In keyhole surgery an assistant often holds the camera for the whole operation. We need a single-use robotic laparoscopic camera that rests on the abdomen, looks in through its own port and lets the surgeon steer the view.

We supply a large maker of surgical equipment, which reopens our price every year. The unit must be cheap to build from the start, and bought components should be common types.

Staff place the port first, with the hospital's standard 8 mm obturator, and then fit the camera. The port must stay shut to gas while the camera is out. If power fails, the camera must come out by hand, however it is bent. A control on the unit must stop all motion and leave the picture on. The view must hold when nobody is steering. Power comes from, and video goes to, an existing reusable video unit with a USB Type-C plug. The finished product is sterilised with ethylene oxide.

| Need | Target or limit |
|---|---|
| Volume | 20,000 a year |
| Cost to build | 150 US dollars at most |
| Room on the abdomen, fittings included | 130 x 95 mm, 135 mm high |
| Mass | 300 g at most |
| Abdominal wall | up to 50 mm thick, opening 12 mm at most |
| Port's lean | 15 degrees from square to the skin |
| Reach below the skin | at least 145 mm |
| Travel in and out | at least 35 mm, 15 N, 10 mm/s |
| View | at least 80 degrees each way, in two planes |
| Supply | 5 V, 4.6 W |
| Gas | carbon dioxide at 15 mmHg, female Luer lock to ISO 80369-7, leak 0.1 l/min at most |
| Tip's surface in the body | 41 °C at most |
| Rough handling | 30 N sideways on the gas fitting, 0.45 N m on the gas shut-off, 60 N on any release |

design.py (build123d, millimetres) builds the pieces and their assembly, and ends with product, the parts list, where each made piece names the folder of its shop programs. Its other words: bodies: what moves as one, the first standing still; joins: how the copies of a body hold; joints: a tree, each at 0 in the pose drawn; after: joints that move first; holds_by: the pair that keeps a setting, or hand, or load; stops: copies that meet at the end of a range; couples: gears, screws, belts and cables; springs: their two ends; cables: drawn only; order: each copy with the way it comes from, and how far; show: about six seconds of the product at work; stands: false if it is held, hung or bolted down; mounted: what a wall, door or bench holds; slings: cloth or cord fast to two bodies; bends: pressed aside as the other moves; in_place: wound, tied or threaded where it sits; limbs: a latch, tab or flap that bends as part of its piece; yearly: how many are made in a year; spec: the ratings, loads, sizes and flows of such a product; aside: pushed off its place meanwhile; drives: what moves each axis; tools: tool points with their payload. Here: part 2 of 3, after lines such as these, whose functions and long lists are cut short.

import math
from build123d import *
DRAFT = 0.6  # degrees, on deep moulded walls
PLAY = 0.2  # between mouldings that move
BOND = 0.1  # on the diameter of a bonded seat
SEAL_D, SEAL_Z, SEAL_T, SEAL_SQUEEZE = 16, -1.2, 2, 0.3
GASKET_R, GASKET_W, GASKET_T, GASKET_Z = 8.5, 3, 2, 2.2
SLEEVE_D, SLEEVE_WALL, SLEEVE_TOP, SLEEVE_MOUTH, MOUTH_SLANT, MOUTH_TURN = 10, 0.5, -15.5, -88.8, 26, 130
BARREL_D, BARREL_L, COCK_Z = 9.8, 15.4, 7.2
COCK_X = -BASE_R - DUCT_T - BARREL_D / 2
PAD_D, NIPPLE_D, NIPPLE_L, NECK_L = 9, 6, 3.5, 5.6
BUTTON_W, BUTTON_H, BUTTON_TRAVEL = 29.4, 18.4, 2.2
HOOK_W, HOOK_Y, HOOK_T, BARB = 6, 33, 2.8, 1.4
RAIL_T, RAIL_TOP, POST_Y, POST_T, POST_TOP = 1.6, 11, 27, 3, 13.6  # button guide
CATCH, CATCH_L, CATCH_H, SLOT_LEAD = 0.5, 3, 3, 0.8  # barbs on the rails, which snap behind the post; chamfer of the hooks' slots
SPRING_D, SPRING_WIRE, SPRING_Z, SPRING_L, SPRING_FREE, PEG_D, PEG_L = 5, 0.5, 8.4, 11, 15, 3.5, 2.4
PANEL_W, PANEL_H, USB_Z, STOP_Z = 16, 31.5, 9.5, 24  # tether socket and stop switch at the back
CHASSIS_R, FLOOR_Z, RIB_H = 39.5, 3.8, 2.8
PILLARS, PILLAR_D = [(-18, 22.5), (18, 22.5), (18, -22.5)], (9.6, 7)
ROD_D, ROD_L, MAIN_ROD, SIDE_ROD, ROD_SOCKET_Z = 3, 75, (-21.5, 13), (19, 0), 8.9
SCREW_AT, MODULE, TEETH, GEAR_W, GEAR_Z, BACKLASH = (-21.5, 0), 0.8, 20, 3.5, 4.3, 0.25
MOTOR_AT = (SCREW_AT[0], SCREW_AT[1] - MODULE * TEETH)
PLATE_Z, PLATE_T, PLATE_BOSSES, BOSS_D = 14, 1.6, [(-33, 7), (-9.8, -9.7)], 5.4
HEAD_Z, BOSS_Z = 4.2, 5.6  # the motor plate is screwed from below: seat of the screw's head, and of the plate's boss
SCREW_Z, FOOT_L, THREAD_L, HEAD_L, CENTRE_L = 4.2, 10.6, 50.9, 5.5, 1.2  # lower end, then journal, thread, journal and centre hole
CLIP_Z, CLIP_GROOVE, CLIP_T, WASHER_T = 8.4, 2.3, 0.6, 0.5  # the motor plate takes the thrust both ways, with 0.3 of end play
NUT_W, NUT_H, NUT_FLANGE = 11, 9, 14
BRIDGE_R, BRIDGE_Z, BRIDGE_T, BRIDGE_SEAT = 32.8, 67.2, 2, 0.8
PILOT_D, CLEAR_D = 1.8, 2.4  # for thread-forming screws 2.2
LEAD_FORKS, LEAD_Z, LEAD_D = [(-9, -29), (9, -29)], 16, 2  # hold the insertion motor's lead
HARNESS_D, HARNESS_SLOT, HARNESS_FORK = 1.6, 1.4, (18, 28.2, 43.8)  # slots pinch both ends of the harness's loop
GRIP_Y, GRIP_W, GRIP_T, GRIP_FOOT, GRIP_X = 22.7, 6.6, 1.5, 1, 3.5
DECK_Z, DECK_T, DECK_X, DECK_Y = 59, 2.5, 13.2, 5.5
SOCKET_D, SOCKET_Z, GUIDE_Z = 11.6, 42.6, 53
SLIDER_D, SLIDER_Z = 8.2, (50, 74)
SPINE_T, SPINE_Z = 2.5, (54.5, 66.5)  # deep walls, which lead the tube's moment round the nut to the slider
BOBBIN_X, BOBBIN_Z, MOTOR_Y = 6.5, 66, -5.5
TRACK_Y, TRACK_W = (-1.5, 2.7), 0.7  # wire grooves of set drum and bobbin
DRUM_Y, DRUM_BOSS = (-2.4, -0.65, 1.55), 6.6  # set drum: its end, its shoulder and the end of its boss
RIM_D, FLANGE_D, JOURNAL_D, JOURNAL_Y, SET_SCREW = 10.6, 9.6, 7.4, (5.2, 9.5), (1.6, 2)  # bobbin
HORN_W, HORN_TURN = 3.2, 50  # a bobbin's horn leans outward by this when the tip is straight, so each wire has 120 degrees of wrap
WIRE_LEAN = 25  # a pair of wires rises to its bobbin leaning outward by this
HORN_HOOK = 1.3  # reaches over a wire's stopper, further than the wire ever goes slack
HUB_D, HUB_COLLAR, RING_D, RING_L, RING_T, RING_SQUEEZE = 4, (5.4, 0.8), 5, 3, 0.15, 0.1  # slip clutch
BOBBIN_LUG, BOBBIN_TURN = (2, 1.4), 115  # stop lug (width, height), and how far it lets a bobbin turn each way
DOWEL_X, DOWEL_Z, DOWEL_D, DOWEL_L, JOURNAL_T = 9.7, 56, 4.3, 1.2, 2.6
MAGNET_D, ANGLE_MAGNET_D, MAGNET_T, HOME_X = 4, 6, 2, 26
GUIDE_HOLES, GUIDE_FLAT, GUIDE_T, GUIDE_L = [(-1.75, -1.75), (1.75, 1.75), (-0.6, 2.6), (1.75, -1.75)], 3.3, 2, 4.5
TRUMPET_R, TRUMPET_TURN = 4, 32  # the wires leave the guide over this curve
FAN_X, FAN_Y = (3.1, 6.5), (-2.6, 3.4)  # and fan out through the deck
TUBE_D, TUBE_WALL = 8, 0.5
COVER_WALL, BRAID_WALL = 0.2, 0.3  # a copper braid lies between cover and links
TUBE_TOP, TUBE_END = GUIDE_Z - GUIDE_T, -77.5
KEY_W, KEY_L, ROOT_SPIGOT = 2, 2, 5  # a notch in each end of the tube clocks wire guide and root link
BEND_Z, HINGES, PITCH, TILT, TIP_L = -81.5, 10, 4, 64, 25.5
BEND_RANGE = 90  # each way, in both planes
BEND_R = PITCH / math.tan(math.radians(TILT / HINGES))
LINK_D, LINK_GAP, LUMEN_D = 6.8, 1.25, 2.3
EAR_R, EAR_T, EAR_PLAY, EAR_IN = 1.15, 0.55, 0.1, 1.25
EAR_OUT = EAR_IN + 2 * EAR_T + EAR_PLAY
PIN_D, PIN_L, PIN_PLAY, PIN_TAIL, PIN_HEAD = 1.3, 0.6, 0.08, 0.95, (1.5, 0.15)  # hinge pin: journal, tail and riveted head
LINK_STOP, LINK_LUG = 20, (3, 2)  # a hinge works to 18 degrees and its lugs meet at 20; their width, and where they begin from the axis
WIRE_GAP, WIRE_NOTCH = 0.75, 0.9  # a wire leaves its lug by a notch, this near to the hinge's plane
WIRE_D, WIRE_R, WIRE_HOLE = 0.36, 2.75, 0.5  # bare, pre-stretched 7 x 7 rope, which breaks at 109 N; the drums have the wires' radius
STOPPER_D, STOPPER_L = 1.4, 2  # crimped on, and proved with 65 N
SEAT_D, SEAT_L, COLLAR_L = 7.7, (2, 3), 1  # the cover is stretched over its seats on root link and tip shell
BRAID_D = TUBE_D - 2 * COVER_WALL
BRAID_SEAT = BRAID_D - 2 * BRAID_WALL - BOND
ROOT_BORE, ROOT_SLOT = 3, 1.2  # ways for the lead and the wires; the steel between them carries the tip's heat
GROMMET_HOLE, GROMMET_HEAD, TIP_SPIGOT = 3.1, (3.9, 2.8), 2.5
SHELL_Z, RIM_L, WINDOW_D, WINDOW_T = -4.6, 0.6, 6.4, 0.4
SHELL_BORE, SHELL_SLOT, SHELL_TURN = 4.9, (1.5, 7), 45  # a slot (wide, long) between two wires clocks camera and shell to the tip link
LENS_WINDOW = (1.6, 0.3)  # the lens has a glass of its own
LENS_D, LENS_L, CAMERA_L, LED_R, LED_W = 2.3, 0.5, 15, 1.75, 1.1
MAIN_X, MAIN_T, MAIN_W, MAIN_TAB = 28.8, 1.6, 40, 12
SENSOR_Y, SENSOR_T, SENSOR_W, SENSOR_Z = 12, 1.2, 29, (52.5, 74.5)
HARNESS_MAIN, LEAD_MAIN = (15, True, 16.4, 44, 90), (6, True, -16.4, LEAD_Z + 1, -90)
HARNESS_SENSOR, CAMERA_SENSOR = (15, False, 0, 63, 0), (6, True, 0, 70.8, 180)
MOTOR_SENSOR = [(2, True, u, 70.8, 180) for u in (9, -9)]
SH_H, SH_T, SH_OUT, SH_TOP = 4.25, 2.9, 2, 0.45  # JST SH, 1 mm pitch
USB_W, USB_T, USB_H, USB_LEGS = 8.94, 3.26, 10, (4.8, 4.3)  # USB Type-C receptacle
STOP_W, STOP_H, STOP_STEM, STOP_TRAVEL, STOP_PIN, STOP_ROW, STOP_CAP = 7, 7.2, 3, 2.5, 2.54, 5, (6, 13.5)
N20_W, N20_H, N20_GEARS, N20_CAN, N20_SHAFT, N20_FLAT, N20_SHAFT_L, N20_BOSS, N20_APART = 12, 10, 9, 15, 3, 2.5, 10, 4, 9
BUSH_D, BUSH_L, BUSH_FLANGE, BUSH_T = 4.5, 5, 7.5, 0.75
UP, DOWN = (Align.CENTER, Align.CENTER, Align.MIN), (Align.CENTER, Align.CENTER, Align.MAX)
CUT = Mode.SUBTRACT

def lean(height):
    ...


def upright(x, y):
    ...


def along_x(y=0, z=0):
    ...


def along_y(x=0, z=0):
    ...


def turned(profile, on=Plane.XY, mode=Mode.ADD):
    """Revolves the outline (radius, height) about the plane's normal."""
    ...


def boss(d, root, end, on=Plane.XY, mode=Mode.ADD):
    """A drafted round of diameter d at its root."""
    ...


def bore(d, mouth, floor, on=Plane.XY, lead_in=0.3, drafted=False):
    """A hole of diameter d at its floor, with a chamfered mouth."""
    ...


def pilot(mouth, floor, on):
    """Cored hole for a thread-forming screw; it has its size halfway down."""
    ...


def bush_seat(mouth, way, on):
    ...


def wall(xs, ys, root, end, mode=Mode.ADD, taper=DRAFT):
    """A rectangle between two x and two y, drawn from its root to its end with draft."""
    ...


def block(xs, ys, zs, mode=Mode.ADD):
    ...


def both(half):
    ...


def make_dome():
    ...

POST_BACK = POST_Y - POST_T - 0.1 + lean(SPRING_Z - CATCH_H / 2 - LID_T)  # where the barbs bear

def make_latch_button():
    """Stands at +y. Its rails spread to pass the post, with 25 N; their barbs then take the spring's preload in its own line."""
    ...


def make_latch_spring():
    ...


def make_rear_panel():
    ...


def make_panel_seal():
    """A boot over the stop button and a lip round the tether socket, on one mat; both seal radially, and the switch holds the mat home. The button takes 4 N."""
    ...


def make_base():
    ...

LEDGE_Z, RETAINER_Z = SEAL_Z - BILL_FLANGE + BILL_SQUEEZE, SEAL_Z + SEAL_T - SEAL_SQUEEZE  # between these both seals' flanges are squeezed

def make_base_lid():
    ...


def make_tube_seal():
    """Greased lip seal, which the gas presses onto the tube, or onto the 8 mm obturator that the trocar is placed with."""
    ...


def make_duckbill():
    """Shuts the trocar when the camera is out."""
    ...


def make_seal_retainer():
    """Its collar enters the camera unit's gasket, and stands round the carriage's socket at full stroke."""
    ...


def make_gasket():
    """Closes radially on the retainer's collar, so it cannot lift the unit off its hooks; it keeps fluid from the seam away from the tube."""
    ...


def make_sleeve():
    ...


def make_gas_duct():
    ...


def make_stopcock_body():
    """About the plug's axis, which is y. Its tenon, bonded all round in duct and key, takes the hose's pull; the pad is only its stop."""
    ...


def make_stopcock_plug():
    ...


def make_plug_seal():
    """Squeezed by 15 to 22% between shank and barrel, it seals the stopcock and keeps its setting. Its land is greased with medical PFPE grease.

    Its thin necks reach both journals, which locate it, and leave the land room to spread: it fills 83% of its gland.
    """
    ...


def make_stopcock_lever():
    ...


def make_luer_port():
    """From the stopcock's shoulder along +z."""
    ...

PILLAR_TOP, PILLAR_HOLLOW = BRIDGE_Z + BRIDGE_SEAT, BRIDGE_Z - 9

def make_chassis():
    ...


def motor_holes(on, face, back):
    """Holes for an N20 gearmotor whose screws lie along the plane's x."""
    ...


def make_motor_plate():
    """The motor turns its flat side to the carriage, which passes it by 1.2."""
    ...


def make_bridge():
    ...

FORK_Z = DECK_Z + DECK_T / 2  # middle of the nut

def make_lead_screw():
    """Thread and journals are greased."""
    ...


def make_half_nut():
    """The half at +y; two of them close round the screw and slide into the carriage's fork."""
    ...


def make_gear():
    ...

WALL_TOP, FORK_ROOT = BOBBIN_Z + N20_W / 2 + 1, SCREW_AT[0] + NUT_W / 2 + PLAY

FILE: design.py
def make_carriage():
    under, fork, prong = DECK_Z - DECK_T, NUT_W / 2 + 0.15, 3.5
    cheek = NUT_FLANGE / 2 + 0.3, NUT_FLANGE / 2 + 0.3 + SPINE_T
    with BuildPart() as carriage:
        block((FORK_ROOT, DECK_X), (MOTOR_Y, DECK_Y), (under, DECK_Z))
        block((DECK_X, HOME_X), both(4), (under, DECK_Z))
        block((SCREW_AT[0] - NUT_W / 2, -DECK_X), both(fork + prong), (DECK_Z, DECK_Z + DECK_T))
        block((SCREW_AT[0] - NUT_W, FORK_ROOT), both(fork), (DECK_Z, DECK_Z + DECK_T), CUT)
        for end in SPINE_Z:  # spine, and a cheek beside each prong; the far one carries the slider
            wall((FORK_ROOT, -DECK_X), both(cheek[1]), DECK_Z, end)
            for side in (-1, 1):
                wall((SCREW_AT[0] - 3, -DECK_X), [side * y for y in cheek], DECK_Z, end)
            wall((-DECK_X - 1, 0.8 - DECK_X), (MOTOR_Y, DECK_Y), DECK_Z, end)
            wall([MAIN_ROD[0] + x for x in both(SLIDER_D / 2 - 0.6)], (cheek[0] + 1, MAIN_ROD[1]), DECK_Z, end)
        wall((HOME_X - 3.5, HOME_X), both(3.2), under, 2 * DOWEL_Z - DECK_Z)
        with BuildSketch(Plane.YZ):  # wall for both motors
            Polygon((MOTOR_Y, DECK_Z), (MOTOR_Y + PLATE_T + 0.05, DECK_Z), (MOTOR_Y + PLATE_T + 0.05 - lean(WALL_TOP - DECK_Z), WALL_TOP), (MOTOR_Y, WALL_TOP), align=None)
        extrude(amount=DECK_X - 0.6, both=True)
        for side in (-1, 1):
            with BuildPart():  # gusset
                wall((side * (BOBBIN_X + RIM_D / 2 + 0.3), side * DECK_X), (MOTOR_Y, DECK_Y), DECK_Z, WALL_TOP)
                split(bisect_by=Plane((0, MOTOR_Y + PLATE_T, WALL_TOP), z_dir=(0, -3, -2)))
        wall(both(DECK_X), (MOTOR_Y, DECK_Y), under, 2 * DOWEL_Z - DECK_Z)
        boss(SOCKET_D, DECK_Z, SOCKET_Z)
        for end in SLIDER_Z:
            boss(SLIDER_D, DECK_Z, end, upright(*MAIN_ROD))
        for end in SLIDER_Z:
            bush_seat(end, math.copysign(1, DECK_Z - end), upright(*MAIN_ROD))
            bore(ROD_D + 0.8, end, DECK_Z, upright(*MAIN_ROD), 0, True)
        with BuildSketch(Plane.XY.offset(under)):  # the side rod only stops it from turning
            with Locations(SIDE_ROD):
                SlotOverall(ROD_D + 1.2, ROD_D + PLAY, rotation=math.degrees(math.atan2(SIDE_ROD[1] - MAIN_ROD[1], SIDE_ROD[0] - MAIN_ROD[0])))
        extrude(amount=DECK_T, mode=CUT)
        bore(TUBE_D + BOND, SOCKET_Z, GUIDE_Z, drafted=True)
        block(both(2.4), (-GUIDE_FLAT - 0.05, -TUBE_D / 2 - 0.3), (TUBE_TOP, GUIDE_Z))  # clocks the wire guide, and with it the tube
        fan = [Face.make_rect(2 * x, FAN_Y[1] - FAN_Y[0] + 2 * lean(z - GUIDE_Z), Plane((0, sum(FAN_Y) / 2, z))) for x, z in zip(FAN_X, (GUIDE_Z, DECK_Z))]
        loft(fan, mode=CUT)  # the wires fan out to the bobbins
        for side in (-1, 1):
            motor_holes(along_y(side * BOBBIN_X, BOBBIN_Z), MOTOR_Y, MOTOR_Y + PLATE_T + 0.1)
            bore(DOWEL_D + 0.1, DECK_Y, DECK_Y - DOWEL_L - 0.2, along_y(side * DOWEL_X, DOWEL_Z), 0.2)
            pilot(DECK_Y - DOWEL_L - 0.2, MOTOR_Y + 1.2, along_y(side * DOWEL_X, DOWEL_Z))
        bore(MAGNET_D + BOND, HOME_X, HOME_X - MAGNET_T, along_x(0, DOWEL_Z), 0.2)
    return carriage.part


def make_journal_plate():
    """Carries the bobbins' greased outer ends and the sensor board.

    Each bore is set off against the wires' pull: its play lies on the idle side, so the journal bears before the gearbox's bush does.
    """
    set_off = Vector(0, PLAY / 2).rotate(Axis.Z, -WIRE_LEAN)
    face, swing = DECK_Y + JOURNAL_T, BOBBIN_TURN + math.degrees(math.asin(BOBBIN_LUG[0] / (JOURNAL_D + PLAY)))
    with BuildPart() as plate:
        with BuildSketch(Plane.XZ.offset(-DECK_Y)):
            with Locations((0, DOWEL_Z - 3)):
                RectangleRounded(2 * DECK_X - 0.4, WALL_TOP - DOWEL_Z + 3, 2.5, align=(Align.CENTER, Align.MIN))
            with Locations((0, DECK_Z + 0.4)):
                RectangleRounded(SOCKET_D + 0.8, 12, 1.5, align=(Align.CENTER, Align.MAX), mode=CUT)
        extrude(amount=-JOURNAL_T)
        for side in (-1, 1):
            dowel, lug = along_y(side * DOWEL_X, DOWEL_Z), side * HORN_TURN
            boss(BOSS_D, face, SENSOR_Y, dowel)
            turned([(0, DECK_Y), (DOWEL_D / 2, DECK_Y), (DOWEL_D / 2, DECK_Y - DOWEL_L + 0.2), (DOWEL_D / 2 - 0.2, DECK_Y - DOWEL_L), (0, DECK_Y - DOWEL_L)], dowel)
            bore(CLEAR_D - 0.1, SENSOR_Y, DECK_Y - DOWEL_L, dowel, 0, True)
            boss(2, face, SENSOR_Y, along_y(side * (DECK_X - 2), WALL_TOP - 2))
            bore(JOURNAL_D + PLAY, DECK_Y, face, along_y(side * (BOBBIN_X + set_off.X), BOBBIN_Z + set_off.Y))
            with BuildSketch(along_y(side * BOBBIN_X, BOBBIN_Z).offset(DECK_Y)):  # sweep of the bobbin's stop lug
                Circle(FLANGE_D / 2 + 0.3)
                Polygon((0, 0), *[Vector(2 * FLANGE_D, 0).rotate(Axis.Z, turn) for turn in (lug + swing, lug + 180, lug - swing)], align=None, mode=CUT)
            extrude(amount=BOBBIN_LUG[1], mode=CUT)
    return plate.part


# Each drive: the motor turns the clutch hub, and the hub turns the bobbin through a tolerance ring. The set drum is locked in the bobbin.
# The ring slips at 0.10 to 0.14 N m, over the drive's 0.09: without power, the sleeve straightens a tip that is drawn out through it,
# with 51 N at most in a wire. The angle magnet is on the bobbin, so a slip loses no position.
# A pair's preload is 0.8 of stretch, and full bends in both planes give back 0.5, so a drive has no dead band. The idle wire stays taut to the rated
# pull in one plane; when the ring slips it is slack by 1.1 at most, and stays under its hook and in its groove, which is 2.2 deep.
MAGNET_Y = JOURNAL_Y[1] - 0.3 - MAGNET_T
RING_Y, DRUM_R, HUB_BORE = MAGNET_Y - 0.1 - RING_L, WIRE_R - WIRE_D / 2, HUB_D + 0.06
SET_SCREW_Y = DRUM_Y[2] - 0.05 - SET_SCREW[0] / 2


def make_clutch_hub():
    """About y; bonded on the motor's shaft, whose flat drives it."""
    r, end, top = HUB_D / 2, DRUM_Y[0] - HUB_COLLAR[1], RING_Y + RING_L
    with BuildPart() as hub:
        turned([(0, end), (HUB_COLLAR[0] / 2, end), (HUB_COLLAR[0] / 2, DRUM_Y[0]), (r, DRUM_Y[0]), (r, top - 0.3), (r - 0.3, top), (0, top)], along_y())
        with BuildSketch(along_y().offset(end)):
            Circle(N20_SHAFT / 2 + 0.03)
            with Locations((0, N20_FLAT - N20_SHAFT / 2 + 0.02)):
                Rectangle(4, 2, align=(Align.CENTER, Align.MIN), mode=CUT)
        extrude(amount=MOTOR_Y + N20_SHAFT_L - end, mode=CUT)
        bore(N20_SHAFT - 1, end, end + 0.85, along_y(), 0.8)
    return hub.part


def make_tolerance_ring():
    """A split band that grips the hub; its waves press on the bobbin's bore."""
    r = HUB_D / 2 - 0.02
    with BuildPart() as ring:
        with BuildSketch():
            Circle(r + RING_T)
            Circle(r, mode=CUT)
        extrude(amount=RING_L)
        with BuildSketch(Plane.XY.offset(0.4)):
            with PolarLocations(RING_D / 2 + RING_SQUEEZE - 0.6, 8, 22.5):
                Circle(0.6)
                Circle(0.6 - RING_T, mode=CUT)
            Circle(r, mode=CUT)
        extrude(amount=RING_L - 0.8)
        block((0, RING_D), both(0.1), (0, RING_L), CUT)
    return ring.part


def horn(ys):
    """Leaves a hooked horn at +z, slotted by the groove. A wire's stopper is drawn into the pocket on either side of it, and bonded there."""
    floor, roof = (WIRE_R + z for z in both(STOPPER_D / 2 + 0.05))
    for side in (-1, 1):
        block((side * HORN_W / 2, side * RIM_D), ys, (floor, roof), CUT)
        block((side * (HORN_W / 2 + HORN_HOOK), side * RIM_D), ys, (floor, RIM_D), CUT)


def make_set_drum():
    """About y. It winds the outer wire of a pair. Turned against the bobbin with 0.04 N m, it sets both wires to 15 N; the set screw then locks it."""
    (end, shoulder, top), r, boss_r = DRUM_Y, FLANGE_D / 2, DRUM_BOSS / 2
    near, far = (TRACK_Y[0] + y for y in both(TRACK_W / 2))
    with BuildPart() as drum:
        turned([(0, end), (r, end), (r, near - 0.05), (DRUM_R, near), (DRUM_R, far), (r, far + 0.05), (r, shoulder), (boss_r, shoulder), (boss_r, top - 0.2), (boss_r - 0.2, top), (0, top)], along_y())
        horn((end, shoulder))
        bore(HUB_D + 0.15, end, top, along_y(), 0.1)  # loose, so that the set screw cannot pinch the hub
    return drum.part


def make_bobbin(tapped=True):
    """About y. It winds the inner wire of a pair, in the opposite sense, and runs in the journal plate."""
    (shoulder, top), end, floor = JOURNAL_Y, DRUM_Y[1] + 0.05, DRUM_Y[2] + 0.05
    near, far = (TRACK_Y[1] + y for y in both(TRACK_W / 2))
    rim, r, journal = RIM_D / 2, FLANGE_D / 2, JOURNAL_D / 2
    with BuildPart() as bobbin:
        turned([(0, end), (rim, end), (rim, near - 0.35), (DRUM_R + 1, near - 0.05), (DRUM_R, near), (DRUM_R, far), (r, far + 0.1), (r, shoulder),
                (journal, shoulder), (journal, top - 0.3), (journal - 0.3, top), (0, top)], along_y())
        horn([TRACK_Y[1] + y for y in both(STOPPER_D / 2 + 0.05)])
        block(both(BOBBIN_LUG[0] / 2), (shoulder, shoulder + BOBBIN_LUG[1]), (journal - 0.3, r - 0.15))
        bore(DRUM_BOSS + 0.06, end, floor, along_y(), 0.15)
        bore(HUB_BORE, floor, RING_Y, along_y(), 0.15)
        bore(ANGLE_MAGNET_D + BOND, top, MAGNET_Y, along_y(), 0.1)
        bore(RING_D, MAGNET_Y, RING_Y, along_y(), 0.2)
        if tapped:
            bore(SET_SCREW[0], rim, DRUM_R, upright(0, SET_SCREW_Y), 0)
    return bobbin.part


def tube_key(z, way, play=0):
    """Fills the notch in the tube's end that lies at z; the notch runs that way along the axis."""
    with BuildPart() as key:
        with BuildSketch(along_x(0, z)):
            SlotOverall(2 * KEY_L - play, KEY_W - play, rotation=90)
            Rectangle(2 * KEY_W, 2 * KEY_L, align=(Align.CENTER, Align.MIN if way > 0 else Align.MAX), mode=Mode.INTERSECT)
        extrude(amount=TUBE_D)
        turned([(r, z + h * KEY_L) for r, h in ((TUBE_D / 2 - TUBE_WALL - 0.2, -1), (TUBE_D / 2 - play, -1), (TUBE_D / 2 - play, 1), (TUBE_D / 2 - TUBE_WALL - 0.2, 1))], mode=Mode.INTERSECT)
    return key.part


TRUMPET_L = TRUMPET_R * math.sin(math.radians(TRUMPET_TURN))


def make_wire_guide():
    """Lies shut in between the tube's upper end and the carriage, keyed to both. It keeps the wires and the camera lead apart."""
    r, collar, hole = (TUBE_D - 2 * TUBE_WALL - BOND) / 2, (TUBE_D - BOND) / 2, 0.3
    with BuildPart() as trumpet:
        with BuildSketch(Plane.XZ):
            with BuildLine():
                flare = JernArc((hole, -TRUMPET_L), (0, 1), TRUMPET_R, -TRUMPET_TURN)
                Polyline(flare @ 1, (0, 0), (0, -GUIDE_L), (hole + 0.1, -GUIDE_L), (hole, 0.3 - GUIDE_L), flare @ 0)
            make_face()
        revolve(axis=Axis.Z)
    with BuildPart() as guide:
        turned([(0, 0), (collar - 0.2, 0), (collar, -0.2), (collar, -GUIDE_T), (r, -GUIDE_T), (r, 0.2 - GUIDE_L), (r - 0.2, -GUIDE_L), (0, -GUIDE_L)])
        block(both(collar), (-GUIDE_FLAT, -TUBE_D), (-GUIDE_T, 0), CUT)
        add(tube_key(-GUIDE_T, -1, 0.06))
        bore(LUMEN_D, -GUIDE_L, 0, lead_in=0.3)
        with Locations(*GUIDE_HOLES):
            add(trumpet.part, mode=CUT)
    return guide.part


def make_harness_grip():
    """Held by the sensor board's screws; its two slots pinch the harness behind its plug."""
    wide, foot, back, bundles = 13, SENSOR_Y + SENSOR_T, DOWEL_Z + GRIP_W / 2, HARNESS_SENSOR[3] + SH_TOP
    with BuildPart() as grip:
        with BuildSketch(Plane.XZ.offset(-foot)):
            with Locations((0, DOWEL_Z)):
                SlotCenterToCenter(2 * DOWEL_X, GRIP_W)
        extrude(amount=-GRIP_T - 0.3)
        for y in (foot, GRIP_Y):  # the wall leans, so that both mould halves leave it
            with BuildSketch(Plane.XZ.offset(-y)):
                with Locations((0, back + lean(y - foot))):
                    Rectangle(wide + 2 * lean(GRIP_Y - y), GRIP_T, align=(Align.CENTER, Align.MAX))
        loft()
        with BuildSketch(Plane.XZ.offset(-GRIP_Y)):  # comb
            with Locations((0, BRIDGE_Z - 1)):
                Rectangle(wide, BRIDGE_Z - 1 - back - lean(GRIP_Y - foot) + GRIP_T, align=(Align.CENTER, Align.MAX))
            with Locations(*[(x, bundles - HARNESS_D / 2) for x in both(GRIP_X)]):
                RectangleRounded(HARNESS_SLOT, 6, 0.6, align=(Align.CENTER, Align.MIN), mode=CUT)
        extrude(amount=-GRIP_T)
        for x in both(DOWEL_X):
            bore(4.6, foot + GRIP_T + 0.3, foot + GRIP_FOOT, along_y(x, DOWEL_Z), 0)
            bore(CLEAR_D, foot + GRIP_FOOT, foot, along_y(x, DOWEL_Z), 0)
    return grip.part


# ---------------------------------------------------------------- tube, bending section and tip


def make_inner_tube():
    with BuildPart() as tube:
        with BuildSketch():
            Circle(TUBE_D / 2)
            Circle(TUBE_D / 2 - TUBE_WALL, mode=CUT)
        extrude(amount=TUBE_TOP - TUBE_END)
        with BuildSketch(along_x()):
            with Locations((0, 0), (0, TUBE_TOP - TUBE_END)):
                SlotOverall(2 * KEY_L, KEY_W, rotation=90)
        extrude(amount=TUBE_D, mode=CUT)
    return tube.part


UPPER_HINGE = Plane((0, 0, 0), x_dir=(0, 0, -1), z_dir=(0, 1, 0))
LOWER_HINGE = Plane((0, 0, -PITCH), x_dir=(0, 0, 1), z_dir=(1, 0, 0))
ROOT_COLLAR = TUBE_END - BEND_Z


def ear(hole):
    """An eye about its hinge, rooted toward x."""
    with BuildSketch() as eye:
        Circle(EAR_R)
        Rectangle(LINK_GAP + 0.1, 2 * EAR_R, align=(Align.MIN, Align.CENTER))
        Circle(hole / 2, mode=CUT)
    return eye.sketch


def stop_lugs():
    """On both sides of a link's upper hinge. Their faces lie in planes through its axis, and meet those of the link above."""
    r, root, slope = LINK_D / 2, -LINK_GAP - 0.1, math.tan(math.radians(LINK_STOP / 2))
    with BuildPart() as lugs:
        turned([(0, root), (r, root), (r - 0.2, 0), (0, 0)])
        block(both(LINK_D), both(LINK_LUG[0] / 2), (root, 0), Mode.INTERSECT)
        for side in (-1, 1):
            split(bisect_by=Plane((0, 0, 0), z_dir=(side * slope, 0, -1)))
        block(both(LINK_LUG[1]), both(LINK_D), (root, 0), CUT)
        block(both(LINK_D), both(WIRE_NOTCH / 2), (-WIRE_GAP, 0), CUT)
    return lugs.part


def upper_hinge():
    """Stop lugs, and the inner ears, which the pins are riveted in."""
    add(stop_lugs())
    for offset in (EAR_IN, -EAR_IN - EAR_T):
        extrude(UPPER_HINGE.offset(offset) * ear(PIN_TAIL), EAR_T, (0, 1, 0))


def lower_hinge():
    """Stop lugs, and the outer ears, which turn on the next link's pins."""
    add(LOWER_HINGE.location * UPPER_HINGE.location.inverse() * stop_lugs())
    for offset in (EAR_OUT - EAR_T, -EAR_OUT):
        extrude(LOWER_HINGE.offset(offset) * ear(PIN_D + PIN_PLAY), EAR_T, (1, 0, 0))


def wire_ways(z0, z1, lower_lugs=False, upper_lugs=False):
    """Holes for the camera lead and the four wires, which are threaded from below; two of them run on through each pair of lugs."""
    lug = LINK_GAP - WIRE_GAP
    bore(LUMEN_D - 0.04, z0, z1, lead_in=0.15)
    for side in (-1, 1):
        bore(WIRE_HOLE, z0, z1 + lug * upper_lugs, upright(side * WIRE_R, 0), 0.1)
        bore(WIRE_HOLE, z0 - lug * lower_lugs, z1, upright(0, side * WIRE_R), 0.1)


def make_ring_link():
    """Hangs on a hinge about y, and carries the next about x."""
    with BuildPart() as link:
        with Locations((0, 0, -PITCH / 2)):
            Cylinder(LINK_D / 2, PITCH - 2 * LINK_GAP)
        chamfer(link.edges().filter_by(GeomType.CIRCLE), 0.1)
        upper_hinge()
        lower_hinge()
        wire_ways(LINK_GAP - PITCH, -LINK_GAP, lower_lugs=True, upper_lugs=True)
    return link.part


def make_link_pin():
    """From its shoulder outward along +z. Greased, pushed in from outside, and riveted on a mandrel in the links' middle."""
    r, tail, head = PIN_D / 2, PIN_TAIL / 2, PIN_HEAD[0] / 2
    with BuildPart() as pin:
        turned([(0, PIN_L), (r - 0.1, PIN_L), (r, PIN_L - 0.1), (r, 0), (tail, 0), (tail, -EAR_T), (head, -EAR_T), (head, 0.05 - EAR_T - PIN_HEAD[1]), (head - 0.05, -EAR_T - PIN_HEAD[1]), (0, -EAR_T - PIN_HEAD[1])])
    return pin.part


ROOT_SEAT = ROOT_COLLAR - COLLAR_L - SEAT_L[0]  # from here down the braid is bonded to the root link
ROOT_FLOOR = LINK_GAP - PITCH + 2


def make_root_link():
    r, spigot, foot, top = BRAID_SEAT / 2, (TUBE_D - 2 * TUBE_WALL - BOND) / 2, LINK_GAP - PITCH, ROOT_COLLAR + ROOT_SPIGOT
    with BuildPart() as link:
        turned([(0, foot), (r - 0.15, foot), (r - 0.04, foot + 0.15), (r, ROOT_SEAT), (SEAT_D / 2 - 0.15, ROOT_SEAT), (SEAT_D / 2, ROOT_SEAT + 0.3), (SEAT_D / 2, ROOT_COLLAR - COLLAR_L),
                (TUBE_D / 2, ROOT_COLLAR - COLLAR_L), (TUBE_D / 2, ROOT_COLLAR), (spigot, ROOT_COLLAR), (spigot - lean(ROOT_SPIGOT), top - 0.15), (spigot - 0.15, top), (0, top)])
        add(tube_key(ROOT_COLLAR, 1, 0.06), rotation=(0, 0, -90))
        with BuildSketch(Plane.XY.offset(ROOT_FLOOR)):
            Circle(ROOT_BORE / 2)
            for turn in (0, 90):
                SlotOverall(2 * WIRE_R + WIRE_HOLE - 0.1, ROOT_SLOT, rotation=turn)
        extrude(amount=top - ROOT_FLOOR, taper=-DRAFT / 2, mode=CUT)
        lower_hinge()
        wire_ways(foot, ROOT_FLOOR, lower_lugs=True)
    return link.part


SHELL_L, POCKET_Z = TIP_L + SHELL_Z, SHELL_Z + STOPPER_L + 0.1


def make_tip_link():
    """Each wire's crimped stopper seats in one of the four open pockets."""
    r, end = BRAID_SEAT / 2, SHELL_Z - TIP_SPIGOT
    with BuildPart() as link:
        boss(SHELL_BORE - BOND, SHELL_Z, end)
        with BuildSketch(Plane.XY.offset(SHELL_Z)):  # key
            Rectangle(r - 0.2, SHELL_SLOT[0] - BOND, SHELL_TURN, align=(Align.MIN, Align.CENTER))
        extrude(amount=-TIP_SPIGOT)
        chamfer(link.faces().sort_by(Axis.Z)[0].edges(), 0.2)
        turned([(0, -LINK_GAP), (r - 0.15, -LINK_GAP), (r - 0.03, -LINK_GAP - 0.15), (r, SHELL_Z), (0, SHELL_Z)])
        with BuildSketch(Plane.XY.offset(end)):
            with PolarLocations(WIRE_R + 0.5, 4):
                SlotCenterToCenter(1, STOPPER_D + 0.2)
        extrude(amount=POCKET_Z - end, taper=DRAFT, mode=CUT)
        bore(GROMMET_HOLE - 0.1, end, POCKET_Z, lead_in=0.1, drafted=True)
        upper_hinge()
        wire_ways(POCKET_Z, -LINK_GAP, upper_lugs=True)
    return link.part


def make_lead_grommet():
    """Lines the tip link, and holds the camera lead where it starts to bend. The camera keeps it in."""
    r, head, end = GROMMET_HOLE / 2 + 0.02, GROMMET_HEAD[0] / 2, SHELL_Z - TIP_SPIGOT
    with BuildPart() as grommet:
        turned([(0, POCKET_Z - 0.1), (r, POCKET_Z - 0.1), (r, end), (head, end), (head, end - GROMMET_HEAD[1]), (0, end - GROMMET_HEAD[1])])
        bore(LEAD_D, end - GROMMET_HEAD[1], POCKET_Z)
    return grommet.part

def over_links(d, thick, top, short):
    """A tube that follows the links, from that height on the root link to so far short of the tip's face."""
    with BuildPart() as tube:
        with BuildLine(Plane.XZ):
            Line((0, top), (0, 0))
            bend = JernArc((0, 0), (0, -1), BEND_R, -TILT)
            PolarLine(bend @ 1, TIP_L - short, 270 - TILT)
        with BuildSketch(Plane.XY.offset(top)):
            Circle(d / 2)
            Circle(d / 2 - thick, mode=CUT)
        sweep()
    return tube.part


def make_bend_cover():
    return over_links(TUBE_D, COVER_WALL, ROOT_COLLAR - COLLAR_L, RIM_L)


def make_heat_braid():
    """Leads the tip's heat along the bend and into the tube, and keeps the cover out of the links' gaps. Both ends are bonded with silver epoxy."""
    return over_links(BRAID_D, BRAID_WALL, ROOT_SEAT - 0.1, RIM_L + SEAT_L[1] + 0.1)


def make_tip_shell():
    """From the tip's face along +z. It spreads the heat of camera and lamp to the braid; its hard anodising and the camera's potting insulate them from the patient."""
    seat, braid, step = SEAT_D / 2, BRAID_SEAT / 2, RIM_L + SEAT_L[1]
    with BuildPart() as shell:
        turned([(0, 0), (TUBE_D / 2 - 0.15, 0), (TUBE_D / 2, 0.15), (TUBE_D / 2, RIM_L), (seat, RIM_L), (seat, step - 0.15), (seat - 0.15, step), (braid, step), (braid, SHELL_L - 0.15), (braid - 0.15, SHELL_L), (0, SHELL_L)])
        bore(WINDOW_D + BOND, 0, WINDOW_T, lead_in=0)
        bore(SHELL_BORE, SHELL_L, 0)
        with BuildSketch(along_x(0, SHELL_L)):
            SlotOverall(2 * SHELL_SLOT[1], SHELL_SLOT[0], rotation=90)
        extrude(amount=TUBE_D, mode=CUT)
    return shell.part


# ---------------------------------------------------------------- boards

MAIN_OUTLINE = [(MAIN_W / 2, FLOOR_Z), (MAIN_W / 2, 52), (14, BRIDGE_Z - 0.3), (MAIN_TAB / 2, BRIDGE_Z - 0.3), (MAIN_TAB / 2, BRIDGE_Z + BRIDGE_T)]
MAIN_OUTLINE += [(-u, v) for u, v in reversed(MAIN_OUTLINE)]
SENSOR_OUTLINE = [(SENSOR_W / 2, SENSOR_Z[0]), (SENSOR_W / 2, SENSOR_Z[1]), (-SENSOR_W / 2, SENSOR_Z[1]), (-SENSOR_W / 2, SENSOR_Z[0])]
BOARD_R = 0.8


def make_main_board():
    with BuildPart() as board:
        with BuildSketch() as outline:
            Polygon(*MAIN_OUTLINE, align=None)
            fillet(outline.vertices(), BOARD_R)
            with Locations((0, STOP_Z)), GridLocations(STOP_PIN, STOP_ROW, 3, 2):
                Circle(0.45, mode=CUT)
            with Locations((0, USB_Z)), GridLocations(*USB_LEGS, 2, 2):
                Circle(0.35, mode=CUT)
        extrude(amount=MAIN_T)
    return board.part


def make_sensor_board():
    with BuildPart() as board:
        with BuildSketch() as outline:
            Polygon(*SENSOR_OUTLINE, align=None)
            fillet(outline.vertices(), BOARD_R)
            with Locations((-DOWEL_X, DOWEL_Z), (DOWEL_X, DOWEL_Z)):
                Circle(CLEAR_D / 2, mode=CUT)
        extrude(amount=SENSOR_T)
    return board.part


# ---------------------------------------------------------------- bought parts


def make_gearmotor(encoder=False):
    end = -N20_GEARS - N20_CAN
    with BuildPart() as motor:
        Box(N20_W, N20_H, 1.5, align=DOWN)
        with Locations((0, 0, 1 - N20_GEARS)):
            Box(N20_W, N20_H, 1, align=DOWN)
        with Locations((N20_W / 2 - 1.1, 1.1 - N20_H / 2, -0.5), (1.1 - N20_W / 2, N20_H / 2 - 1.1, -0.5)):
            Cylinder(1, N20_GEARS - 1, align=DOWN)  # posts between the plates
        with Locations((-1.8, -1.8, 0.8 - N20_GEARS)):
            Cylinder(2.9, 3.2, align=UP)  # a middle gear
        Cylinder(N20_BOSS / 2, 0.8, align=UP)
        Cylinder(N20_SHAFT / 2 + 0.03, 4, mode=CUT)
        with GridLocations(N20_APART, 0, 2, 1):
            Cylinder(0.8, 4, mode=CUT)
        with BuildSketch(Plane.XY.offset(-N20_GEARS)):
            Circle(N20_W / 2)
            Rectangle(N20_W + 1, N20_H, mode=Mode.INTERSECT)
        extrude(amount=-N20_CAN)
        with Locations((0, 0, end)):
            Cylinder(2.5, 1, align=DOWN)  # rear bearing
            with GridLocations(8, 0, 2, 1):
                Box(0.4, 1.8, 3, align=DOWN)  # terminals
        if encoder:
            with Locations((0, 0, end - 2)):
                Box(N20_W, N20_H, 1, align=DOWN)
                Cylinder(0.5, 4, align=DOWN)
            with Locations((0, 0, end - 8)):
                Cylinder(3.8, 3, align=UP)  # magnet on the rear shaft
    return motor.part


def make_gearmotor_shaft():
    with BuildPart() as shaft:
        with Locations((0, 0, -4.5)):
            Cylinder(N20_SHAFT / 2, N20_SHAFT_L + 4.5, align=UP)
        block(both(2), (N20_FLAT - N20_SHAFT / 2, 2), (1, N20_SHAFT_L), CUT)
        with BuildSketch(Plane.XY.offset(-4.5)):
            Circle(3.3)
            with PolarLocations(3.5, 22):
                Rectangle(0.9, 0.5)  # teeth of the last gear
        extrude(amount=2.8)
    return shaft.part


def make_bush():
    with BuildPart() as bush:
        r, end = ROD_D / 2 + 0.02, BUSH_T - BUSH_L
        turned([(r, end), (BUSH_D / 2 - 0.3, end), (BUSH_D / 2, end + 0.5), (BUSH_D / 2, 0), (BUSH_FLANGE / 2, 0), (BUSH_FLANGE / 2, BUSH_T), (r + 0.2, BUSH_T), (r, BUSH_T - 0.2)])
    return bush.part


def make_round(d, long, hole=0, edge=0):
    """Guide rod, magnet, washer, glass or wire stopper."""
    with BuildPart() as part:
        Cylinder(d / 2, long, align=UP)
        if edge:
            chamfer(part.edges().filter_by(GeomType.CIRCLE), edge)
        if hole:
            Cylinder(hole / 2, long, align=UP, mode=CUT)
    return part.part


def make_screw(d, long, head_d, head_h, point):
    with BuildPart() as screw:
        turned([(0, -long), (0.2 if point > 1 else d / 2 - point, -long), (d / 2, point - long), (d / 2, 0), (head_d / 2, 0), (head_d / 2, head_h / 2), (head_d / 3, head_h), (0, head_h)])
        with Locations((0, 0, head_h)):  # cross recess
            for turn in (0, 90):
                Box(0.5 * head_d, 0.12 * head_d, 0.6 * head_h, rotation=(0, 0, turn), align=DOWN, mode=CUT)
    return screw.part


def make_set_screw():
    r, long = SET_SCREW[0] / 2, SET_SCREW[1]
    with BuildPart() as screw:
        turned([(0, 0), (r, 0), (r, 0.2 - long), (r - 0.2, -long), (0, -long)])
        with BuildSketch():
            RegularPolygon(0.35, 6, major_radius=False)
        extrude(amount=-0.8, mode=CUT)
    return screw.part


def make_clip():
    with BuildPart() as clip:
        with BuildSketch():
            Circle(3)
            Circle(CLIP_GROOVE / 2, mode=CUT)
            Polygon((0, -0.95), (1, -0.95), (3.2, -1.5), (3.2, 1.5), (1, 0.95), (0, 0.95), align=None, mode=CUT)
        extrude(amount=CLIP_T)
    return clip.part


def make_camera_module():
    """Lens, image chip, lamp board, thermistor and the lead's end, potted as one with a key; it looks along +z.

    The lens's black barrel passes through the lamp's window to the tip's face, so no light of the lamp is mirrored into the lens.
    """
    r, key = LENS_D / 2, SHELL_L - SHELL_SLOT[1] + SHELL_SLOT[0] / 2 - WINDOW_T
    with BuildPart() as camera:
        turned([(0, WINDOW_T), (r, WINDOW_T), (r, -LENS_L), ((SHELL_BORE - BOND) / 2, -LENS_L), ((SHELL_BORE - BOND) / 2, -CAMERA_L), (0, -CAMERA_L)])
        bore(LENS_WINDOW[0] + BOND, WINDOW_T, WINDOW_T - LENS_WINDOW[1], lead_in=0)
        bore(0.8, WINDOW_T, -0.2, lead_in=0)  # the lens's opening
        with BuildSketch(along_x(0, -key)):
            Circle((SHELL_SLOT[0] - BOND) / 2)
        extrude(amount=BRAID_SEAT / 2 - 0.2)
    return camera.part


def make_led():
    with BuildPart() as led:
        Box(LED_W, LED_W, LENS_L - 0.1, align=DOWN)
    return led.part


def mouth(side_entry):
    """Where a plug leaves its JST SH socket, which stands on z = 0."""
    return Pos(0, -2.6, SH_T / 2) * Rot(90, 0, 0) if side_entry else Pos(0, SH_TOP, SH_H)


def make_socket(ways, side_entry):
    with BuildPart() as socket:
        with Locations(mouth(side_entry)):
            Box(ways + 2, SH_T, SH_H, align=DOWN)
            Box(ways + 1, SH_T - 1, 3, align=DOWN, mode=CUT)
            with Locations((0, SH_T / 2 - 0.5, 0)):  # key
                Box(1, 0.5, 3, align=DOWN, mode=CUT)
    return socket.part


def make_plug(ways):
    with BuildPart() as plug:
        Box(ways + 1.04, SH_T - 0.96, 3, align=DOWN)
        with Locations((0, SH_T / 2 - 0.5, 0)):
            Box(0.9, 0.4, 3, align=DOWN)
        Box(ways + 2, SH_T - 0.1, SH_OUT, align=UP)
    return plug.part


def make_tether_socket():
    with BuildPart() as socket:
        with BuildSketch():
            SlotOverall(USB_W, USB_T)
        extrude(amount=USB_H)
        with BuildSketch(Plane.XY.offset(USB_H)):
            SlotOverall(8.34, 2.56)
        extrude(amount=-6.2, mode=CUT)
        block(both(3.35), both(0.35), (USB_H - 6.2, USB_H - 1.7))
        block(both(USB_LEGS[0] / 2 + 0.3), both(USB_LEGS[1] / 2 + 0.2), (0, 0.4))
        with GridLocations(*USB_LEGS, 2, 2):
            Box(0.5, 0.25, 1.2, align=DOWN)  # legs of its shell
    return socket.part


def make_stop_switch():
    with BuildPart() as body:
        Box(STOP_W, STOP_W, STOP_H, align=UP)
        with Locations((0, 0, STOP_H)):
            Box(STOP_STEM + 0.2, STOP_STEM + 0.2, 3, mode=CUT)
        with Locations((0, 0, STOP_H - 0.7)):  # room for the stem's foot
            Box(STOP_STEM + 1.2, STOP_STEM + 1.2, STOP_TRAVEL + 1.2, align=DOWN, mode=CUT)
        with GridLocations(STOP_PIN, STOP_ROW, 3, 2):
            Box(0.6, 0.3, 3.5, align=DOWN)
    return body.part


def make_stop_button():
    with BuildPart() as stem:
        with Locations((0, 0, STOP_H - 1.75)):
            Box(STOP_STEM + 1, STOP_STEM + 1, 1, align=UP)
            Box(STOP_STEM, STOP_STEM, 6, align=UP)
        with Locations((0, 0, STOP_CAP[1])):
            Cylinder(STOP_CAP[0] / 2, STOP_CAP[1] - STOP_H - STOP_TRAVEL - 0.2, align=DOWN)
        fillet(stem.edges().sort_by(Axis.Z)[-1], 0.5)
    return stem.part


# ---------------------------------------------------------------- places

TIP_DROP = BEND_R * math.sin(math.radians(TILT)) + TIP_L * math.cos(math.radians(TILT)) + TUBE_D / 2 * math.sin(math.radians(TILT))
SEAM = Pos(0, 0, TIP_DROP - BEND_Z)
COCK = SEAM * Pos(COCK_X, 0, COCK_Z)
PORT = COCK * Pos(-NECK_L, 0, 0) * Rot(0, -90, 0)
BUTTONS = [SEAM * Rot(0, 0, turn) for turn in (180, 0)]
SCREW = SEAM * Pos(*SCREW_AT, 0)
MOTOR = SEAM * Pos(*MOTOR_AT, PLATE_Z) * Rot(180, 0, 0)
MESH = 180 / TEETH
DRIVES = [SEAM * Pos(side * BOBBIN_X, 0, BOBBIN_Z) for side in (-1, 1)]  # tilt, pan
SHAFTS = [place * Rot(0, turn, 0) for place, turn in zip(DRIVES, (TILT, 0))]
BOBBINS = [place * Rot(0, side * HORN_TURN, 0) for place, side in zip(SHAFTS, (-1, 1))]
FACE, ON_Y = Pos(0, MOTOR_Y, 0) * Location(along_y()), Rot(-90, 0, 0)
TRACKS = [0, 1, 1, 0]  # the groove of each wire: the outer wires lie on the set drums, the inner ones on the bobbins
ANCHOR_PLACES = [(SHAFTS, BOBBINS)[track][n // 2] * Pos(0, TRACK_Y[track], WIRE_R) * Rot(0, (90, -90)[n % 2], 0) * Pos(0, 0, HORN_W / 2) for n, track in enumerate(TRACKS)]
LINKS = [SEAM * Pos(0, 0, BEND_Z) * Rot(0, 0, 90)]  # the root, nine rings and the tip; odd hinges tilt, even ones pan
for k in range(1, HINGES + 1):
    LINKS.append(LINKS[-1] * Pos(0, 0, -PITCH) * (Rot(0, 0, -90) * Rot(0, 2 * TILT / HINGES, 0) if k % 2 else Rot(0, 0, 90)))
TIP = LINKS[-1] * Pos(0, 0, -TIP_L)
SHELL = TIP * Rot(0, 0, SHELL_TURN)
PIN_PLACES = [place * Rot(turn, 0, 0) * Pos(0, 0, EAR_IN + EAR_T) for place in LINKS[1:] for turn in (90, -90)]
WIRES = [(-1, 0), (1, 0), (0, 1), (0, -1)]  # tilt pair, pan pair; the first of a pair draws in at a positive angle
MAIN = SEAM * Location(Plane.YZ.offset(MAIN_X))
SENSOR = SEAM * Location(Plane((0, SENSOR_Y, 0), x_dir=(-1, 0, 0), z_dir=(0, 1, 0)))


def on_main(socket):
    return MAIN * Pos(*socket[2:4], 0) * Rot(0, 0, socket[4]) * Rot(0, 180, 0)


def on_sensor(socket):
    return SENSOR * Pos(*socket[2:4], SENSOR_T) * Rot(0, 0, socket[4])


HARNESS_PLUGS = [on_main(HARNESS_MAIN) * mouth(True), on_sensor(HARNESS_SENSOR) * mouth(False)]
LEAD_PLUGS = [on_main(LEAD_MAIN) * mouth(True), on_sensor(CAMERA_SENSOR) * mouth(True)]
MOTOR_PLUGS = [on_sensor(socket) * mouth(True) for socket in MOTOR_SENSOR]


def wire_spot(k, wire, r=WIRE_R):
    """A wire's hole in link k, in that link's own frame."""
    x, y = wire if k % 2 else (wire[1], -wire[0])
    return x * r, y * r


if __name__ == "__main__":
    button, spring, gear, half_nut, bush, bobbin = make_latch_button(), make_latch_spring(), make_gear(), make_half_nut(), make_bush(), make_bobbin()
    link, pin, motor, shaft, led = make_ring_link(), make_link_pin(), make_gearmotor(), make_gearmotor_shaft(), make_led()
    hub, ring, drum, set_screw = make_clutch_hub(), make_tolerance_ring(), make_set_drum(), make_set_screw()
    rod, magnet, stopper = make_round(ROD_D, ROD_L, edge=0.3), make_round(ANGLE_MAGNET_D, MAGNET_T, edge=0.15), make_round(STOPPER_D, STOPPER_L, WIRE_D)
    motor_screw, frame_screw, board_screw = make_screw(1.6, 3, 3.2, 1.3, 0.2), make_screw(2.2, 9.5, 4.2, 1.8, 1.7), make_screw(2.2, 16, 4.2, 1.8, 1.7)
    socket_6, socket_2, plug_15, plug_6, plug_2 = make_socket(6, True), make_socket(2, True), make_plug(15), make_plug(6), make_plug(2)
    assembly = Compound(children=[
        SEAM * make_base(),  # Base-1
        SEAM * make_base_lid(),  # Base lid-1
        SEAM * Pos(0, 0, SEAL_Z) * make_tube_seal(),  # Tube seal-1
        SEAM * Pos(0, 0, SEAL_Z) * make_duckbill(),  # Duckbill-1
        SEAM * Pos(0, 0, RETAINER_Z) * make_seal_retainer(),  # Seal retainer-1
        SEAM * Pos(0, 0, GASKET_Z) * make_gasket(),  # Gasket-1
        SEAM * Pos(0, 0, SLEEVE_TOP) * Rot(0, 0, MOUTH_TURN) * make_sleeve(),  # Sleeve-1
        SEAM * make_gas_duct(),  # Gas duct-1
        COCK * make_stopcock_body(),  # Stopcock body-1
        COCK * make_stopcock_plug(),  # Stopcock plug-1
        COCK * make_plug_seal(),  # Plug seal-1
        COCK * make_stopcock_lever(),  # Stopcock lever-1
        PORT * make_luer_port(),  # Luer port-1
        SEAM * make_dome(),  # Dome-1
        *[place * button for place in BUTTONS],  # Latch button
        *[place * Pos(0, POST_Y, SPRING_Z) * Rot(-90, 0, 0) * spring for place in BUTTONS],  # Latch spring
        SEAM * make_rear_panel(),  # Rear panel-1
        SEAM * make_panel_seal(),  # Panel seal-1
        SEAM * make_chassis(),  # Chassis-1
        SEAM * make_motor_plate(),  # Motor plate-1
        SEAM * make_bridge(),  # Bridge-1
        *[SEAM * Pos(*at, FLOOR_Z) * rod for at in (MAIN_ROD, SIDE_ROD)],  # Guide rod
        *[SEAM * Pos(*at, HEAD_Z) * Rot(180, 0, 0) * frame_screw for at in PLATE_BOSSES],  # Frame screw
        *[SEAM * Pos(*at, PILLAR_TOP + BRIDGE_T) * frame_screw for at in PILLARS],  # Frame screw
        MOTOR * make_gearmotor(encoder=True),  # Insertion motor-1
        MOTOR * Rot(0, 0, 180 - MESH) * shaft,  # Insertion motor shaft-1
        SEAM * Pos(*MOTOR_AT, GEAR_Z) * Rot(0, 0, MESH) * gear,  # Gear-1
        SCREW * Pos(0, 0, GEAR_Z) * gear,  # Gear-2
        SCREW * Pos(0, 0, SCREW_Z) * make_lead_screw(),  # Lead screw-1
        SCREW * Pos(0, 0, CLIP_Z) * make_clip(),  # Clip-1
        SCREW * Pos(0, 0, CLIP_Z + CLIP_T + 0.05) * make_round(7, WASHER_T, 3.2),  # Thrust washer-1
        SCREW * Pos(0, 0, PLATE_Z) * bush,  # Bush-1
        SCREW * Pos(0, 0, BRIDGE_Z) * Rot(180, 0, 0) * bush,  # Bush-2
        *[SEAM * Pos(*MAIN_ROD, z) * Rot(turn, 0, 0) * bush for z, turn in zip(SLIDER_Z, (180, 0))],  # Bush
        *[SCREW * Pos(0, 0, FORK_Z) * Rot(turn, 0, 0) * half_nut for turn in (0, 180)],  # Half nut
        SEAM * make_carriage(),  # Carriage-1
        *[place * FACE * motor for place in DRIVES],  # Bending motor
        *[place * FACE * shaft for place in SHAFTS],  # Bending motor shaft
        *[place * Pos(x, 0, PLATE_T) * motor_screw for place in (MOTOR, DRIVES[0] * FACE, DRIVES[1] * FACE) for x in both(N20_APART / 2)],  # Motor screw
        *[place * bobbin for place in BOBBINS],  # Bobbin
        *[place * drum for place in SHAFTS],  # Set drum
        *[place * Pos(0, SET_SCREW_Y, DRUM_BOSS / 2 + SET_SCREW[1]) * set_screw for place in BOBBINS],  # Set screw
        *[place * hub for place in SHAFTS],  # Clutch hub
        *[place * Pos(0, RING_Y, 0) * ON_Y * ring for place in SHAFTS],  # Tolerance ring
        *[place * Pos(0, MAGNET_Y, 0) * ON_Y * magnet for place in BOBBINS],  # Angle magnet
        SEAM * Pos(HOME_X, 0, DOWEL_Z) * Rot(0, -90, 0) * make_round(MAGNET_D, MAGNET_T, edge=0.15),  # Magnet-1
        *[place * stopper for place in ANCHOR_PLACES],  # Wire stopper
        *[LINKS[-1] * Pos(*wire_spot(HINGES, wire), POCKET_Z - STOPPER_L) * stopper for wire in WIRES],  # Wire stopper
        SEAM * make_journal_plate(),  # Journal plate-1
        SENSOR * make_sensor_board(),  # Sensor board-1
        SEAM * make_harness_grip(),  # Harness grip-1
        *[SENSOR * Pos(u, DOWEL_Z, SENSOR_T + GRIP_FOOT) * board_screw for u in both(DOWEL_X)],  # Board screw
        MAIN * make_main_board(),  # Main board-1
        MAIN * Pos(0, USB_Z, MAIN_T) * make_tether_socket(),  # Tether socket-1
        MAIN * Pos(0, STOP_Z, MAIN_T) * make_stop_switch(),  # Stop switch-1
        MAIN * Pos(0, STOP_Z, MAIN_T) * make_stop_button(),  # Stop button-1
        on_main(HARNESS_MAIN) * make_socket(15, True),  # Harness socket-1
        on_sensor(HARNESS_SENSOR) * make_socket(15, False),  # Carriage socket-1
        *[place * socket_6 for place in (on_main(LEAD_MAIN), on_sensor(CAMERA_SENSOR))],  # Lead socket
        *[on_sensor(socket) * socket_2 for socket in MOTOR_SENSOR],  # Motor socket
        *[place * plug_15 for place in HARNESS_PLUGS],  # Harness plug
        *[place * plug_6 for place in LEAD_PLUGS],  # Lead plug
        *[place * plug_2 for place in MOTOR_PLUGS],  # Motor plug
        SEAM * Pos(0, 0, GUIDE_Z) * make_wire_guide(),  # Wire guide-1
        SEAM * Pos(0, 0, TUBE_END) * make_inner_tube(),  # Inner tube-1
        LINKS[0] * make_root_link(),  # Root link-1
        *[place * link for place in LINKS[1:-1]],  # Ring link
        LINKS[-1] * make_tip_link(),  # Tip link-1
        *[place * pin for place in PIN_PLACES],  # Link pin
        LINKS[-1] * make_lead_grommet(),  # Lead grommet-1
        SEAM * Pos(0, 0, BEND_Z) * make_heat_braid(),  # Heat braid-1
        SEAM * Pos(0, 0, BEND_Z) * make_bend_cover(),  # Bend cover-1
        SHELL * make_tip_shell(),  # Tip shell-1
        SHELL * make_round(WINDOW_D, WINDOW_T, LENS_D + BOND),  # Window-1
        SHELL * make_round(*LENS_WINDOW),  # Lens window-1
        SHELL * Pos(0, 0, WINDOW_T) * Rot(180, 0, 0) * make_camera_module(),  # Camera module-1
        *[SHELL * Pos(0, y, WINDOW_T + LENS_L) * led for y in both(LED_R)],  # LED
    ])


# ---------------------------------------------------------------- product


def at(place, *point):
    return [round(v, 3) for v in (place * Pos(*point)).position]


def way(place, *direction):
    return [round(v, 4) for v in ((place * Pos(*direction)).position - place.position).normalized()]


def copies(name, *numbers):
    return [f"{name}-{n}" for n in numbers]


def put(names, direction=None, travel=10):
    step = {"put": [names] if isinstance(names, str) else names}
    return step | {"from": direction, "travel": travel} if direction else step


def made(name, material, finish, **more):
    return {name: {"folder": name.lower().replace(" ", "_"), "material": material, "finish": finish, **more}}


def bought(name, kind, material, finish, grams, **more):
    return {name: {"bought": kind, "material": material, "finish": finish, "grams": grams, **more}}


X, Y, Z = [1, 0, 0], [0, 1, 0], [0, 0, 1]
NX, NY, NZ = [-1, 0, 0], [0, -1, 0], [0, 0, -1]
WHITE, MINT, PALE, GREY, INNER = "#eceaed plastic", "#b2d9d3 plastic", "#d3d1d4 plastic", "#b1afb2 plastic", "#8d9094 plastic"
MATT_STEEL = "#b1afb2 steel"
N20_THREADS = [{"male": False, "d": 1.6, "pitch": 0.35, "from": [x, 0, 0], "to": [x, 0, -1.5]} for x in both(N20_APART / 2)]
BENDER, INSERTER = "micro metal gear motor N20, 6 V, 30 rpm", "micro metal gear motor N20, 6 V, 410 rpm, high power 75:1, encoder"
STOP_SWITCH = "PCB latching push switch 7 x 7, self-locking, round cap"
BENDS, LATCHES = [(1, "tilt"), (2, "pan")], ("near button", "far button")
CHAIN = ["carriage", *[f"link {k}" for k in range(1, HINGES)], "tip"]
CHAIN_PIECES = ["Root link-1", *copies("Ring link", *range(1, HINGES)), "Tip link-1"]
SHEATHS = ["Heat braid-1", "Bend cover-1"]
SHARE = 2 / HINGES  # of its bobbin's turn, to each hinge; with the wires' stretch a bobbin turns 102 degrees for 90, which the calibration allows for
TILT_RANGE, PAN_RANGE = [-BEND_RANGE - TILT, BEND_RANGE - TILT], [-BEND_RANGE, BEND_RANGE]
CLEAR_OF_SLEEVE = {"insertion": 15}  # the controller allows the full bend once the links have left the sleeve


def point(body, place, where, direction):
    return [body, at(place, *where), way(place, *direction)]


def steering_wire(n):
    """From its stopper in the tip, through links, tube and guide, and round its drum to its stopper at the horn."""
    wire, hole, drive, sense, body = WIRES[n], GUIDE_HOLES[n], n // 2, (1, -1)[n % 2], ("tilt bobbin", "pan bobbin")[n // 2]
    side, track = (-1, 1)[drive], TRACK_Y[TRACKS[n]]
    path = [point("tip", LINKS[-1], (*wire_spot(HINGES, wire), POCKET_Z - STOPPER_L + 0.1), Z), point("tip", LINKS[-1], (*wire_spot(HINGES, wire), -PITCH / 2), Z)]
    path += [point(CHAIN[k], LINKS[k], (*wire_spot(k, wire), -PITCH / 2), Z) for k in range(HINGES - 1, -1, -1)]
    path += [point("carriage", LINKS[0], (*wire_spot(0, wire), ROOT_COLLAR + ROOT_SPIGOT), Z), *[point("carriage", SEAM, (*hole, GUIDE_Z - down), Z) for down in (GUIDE_L + 1, TRUMPET_L)]]
    leave = Vector(*hole, GUIDE_Z - 1)
    span = Vector(side * BOBBIN_X - leave.X, 0, BOBBIN_Z - leave.Z)
    first = math.atan2(span.X, span.Z) - sense * math.acos(-WIRE_R / span.length)  # where it meets the drum, and where it leaves it, from the top
    last = math.radians((TILT, 0)[drive] + side * HORN_TURN * TRACKS[n])
    rise = (Vector(side * BOBBIN_X + WIRE_R * math.sin(first), track, BOBBIN_Z + WIRE_R * math.cos(first)) - leave).normalized()
    path.append(point("carriage", SEAM, leave + rise * 2.5, rise))
    for k in range(5):
        a = first + (last - first) * k / 4
        path.append(point("carriage" if k == 0 else body, DRIVES[drive], (WIRE_R * math.sin(a), track, WIRE_R * math.cos(a)), (sense * math.cos(a), 0, -sense * math.sin(a))))
    path.append(point(body, ANCHOR_PLACES[n], (0, 0, STOPPER_L - 0.1), Z))
    return {"d": WIRE_D, "finish": "stainless steel wire rope", "through": path}


def hinge_name(k):
    return f"{'tilt' if k % 2 else 'pan'} hinge {(k + 1) // 2}"


def hinge_range(k):
    """From stop to stop; the wires work it to 2 degrees short of each."""
    return [end - k % 2 * SHARE * TILT for end in both(LINK_STOP)]


def hinge_pins(k):
    return copies("Link pin", 2 * k - 1, 2 * k)


def rivet_link(k):
    """A link's ears go between those of the one above, and a pin into each side."""
    return [put(CHAIN_PIECES[k], way(LINKS[k], *NZ), 5), *[put(name, way(place, *Z), 3) for name, place in zip(hinge_pins(k), PIN_PLACES[2 * k - 2:])]]


def rail_name(n, side):
    return f"{LATCHES[n - 1]} rail {1 if side < 0 else 2}"


def rail(n, side):
    """The free end of a button's rail, which its barb spreads once, as the button is pushed in."""
    root, middle = POST_Y + BUTTON_TRAVEL, side * (HOOK_W / 2 + PLAY + RAIL_T / 2)
    return {"name": rail_name(n, side), "of": f"Latch button-{n}", "box": [[middle - RAIL_T, POST_BACK - CATCH_L - 1, FLOOR_Z], [middle + RAIL_T, root - 0.1, RAIL_TOP + PLAY]],
            "at": at(BUTTONS[n - 1], middle, root, SPRING_Z), "axis": [0, 0, side], "range": [0, 5]}


def hook_in(n):
    """A wire's upper stopper comes down from above, past its hook and under it."""
    along, outward = (Vector(way(place, *Z)) for place in (ANCHOR_PLACES[n], (SHAFTS, BOBBINS)[TRACKS[n]][n // 2]))
    return {"put": [f"Wire stopper-{n + 1}"], "path": [[round(v, 2) for v in move] for move in (along * (HORN_HOOK + 0.05), outward * 3.4, (0, 0, 12))]}


def motor_lead(drive, terminal):
    """From a terminal, between the motors and over the carriage, into its plug."""
    side, tag = (-1, 1)[drive], MOTOR_Y - N20_GEARS - N20_CAN - 1.5
    lane = side * (0.45 if terminal < 0 else 1.1)
    path = [point("carriage", SEAM, (side * (BOBBIN_X - 0.9), tag, BOBBIN_Z + 4 * terminal), (-side, 0, 0)),
            point("carriage", SEAM, (lane, tag + 3, BOBBIN_Z + 5 * terminal), (0, 1, 0.2)),
            point("carriage", SEAM, (lane, -14, WALL_TOP + 1.5 + 0.5 * terminal), (0, 1, 0.7)),
            point("carriage", SEAM, (side * (8 + 0.5 * terminal), 8, SENSOR_Z[1] + 6), Y),
            point("carriage", MOTOR_PLUGS[drive], (0.5 * terminal * side, 0, SH_OUT), NZ)]
    return {"d": 0.6, "finish": "red plastic" if terminal > 0 else "black plastic", "through": path}


def camera_lead(side):
    """Two micro-coax cores for clock and video, and three for supply, lamp and thermistor, in a copper screen that is the ground.

    It runs up the middle of links, tube and guide. Its crimped contacts click into the plug once the shaft is in the carriage.
    """
    off = side * LEAD_D / 4
    path = [point("tip", TIP, (*wire_spot(HINGES, (side, 0), LEAD_D / 4), WINDOW_T + CAMERA_L), Z)]
    path += [point(CHAIN[k], LINKS[k], (*wire_spot(k, (side, 0), LEAD_D / 4), -PITCH / 2), Z) for k in range(HINGES, -1, -1)]
    path += [point("carriage", SEAM, (off, 0, z), Z) for z in (GUIDE_Z - GUIDE_L - 1, SENSOR_Z[1] + 1)]
    path += [point("carriage", SEAM, (2 * off, 7, SENSOR_Z[1] + 8), Y), point("carriage", LEAD_PLUGS[1], (1.5 * side, 0, SH_OUT), NZ)]
    return {"d": LEAD_D / 2, "finish": "black plastic", "through": path}


def harness(side):
    """Two bundles, with clock and video each in a micro-coax, in a free loop from the fork on the pillar, at half the stroke, to the grip on the carriage."""
    x, y, z = HARNESS_FORK
    path = [point("housing", HARNESS_PLUGS[0], (GRIP_X * side, 0, SH_OUT), Z), *[point("housing", SEAM, (x + dx, y, z - side * HARNESS_D / 2), NX) for dx in (1, -1)],
            *[point("carriage", HARNESS_PLUGS[1], (GRIP_X * side, 0, out), NZ) for out in (GRIP_Y + GRIP_T - SENSOR_Y - SENSOR_T - SH_H, SH_OUT)]]
    return {"d": HARNESS_D, "finish": "grey plastic", "through": path}
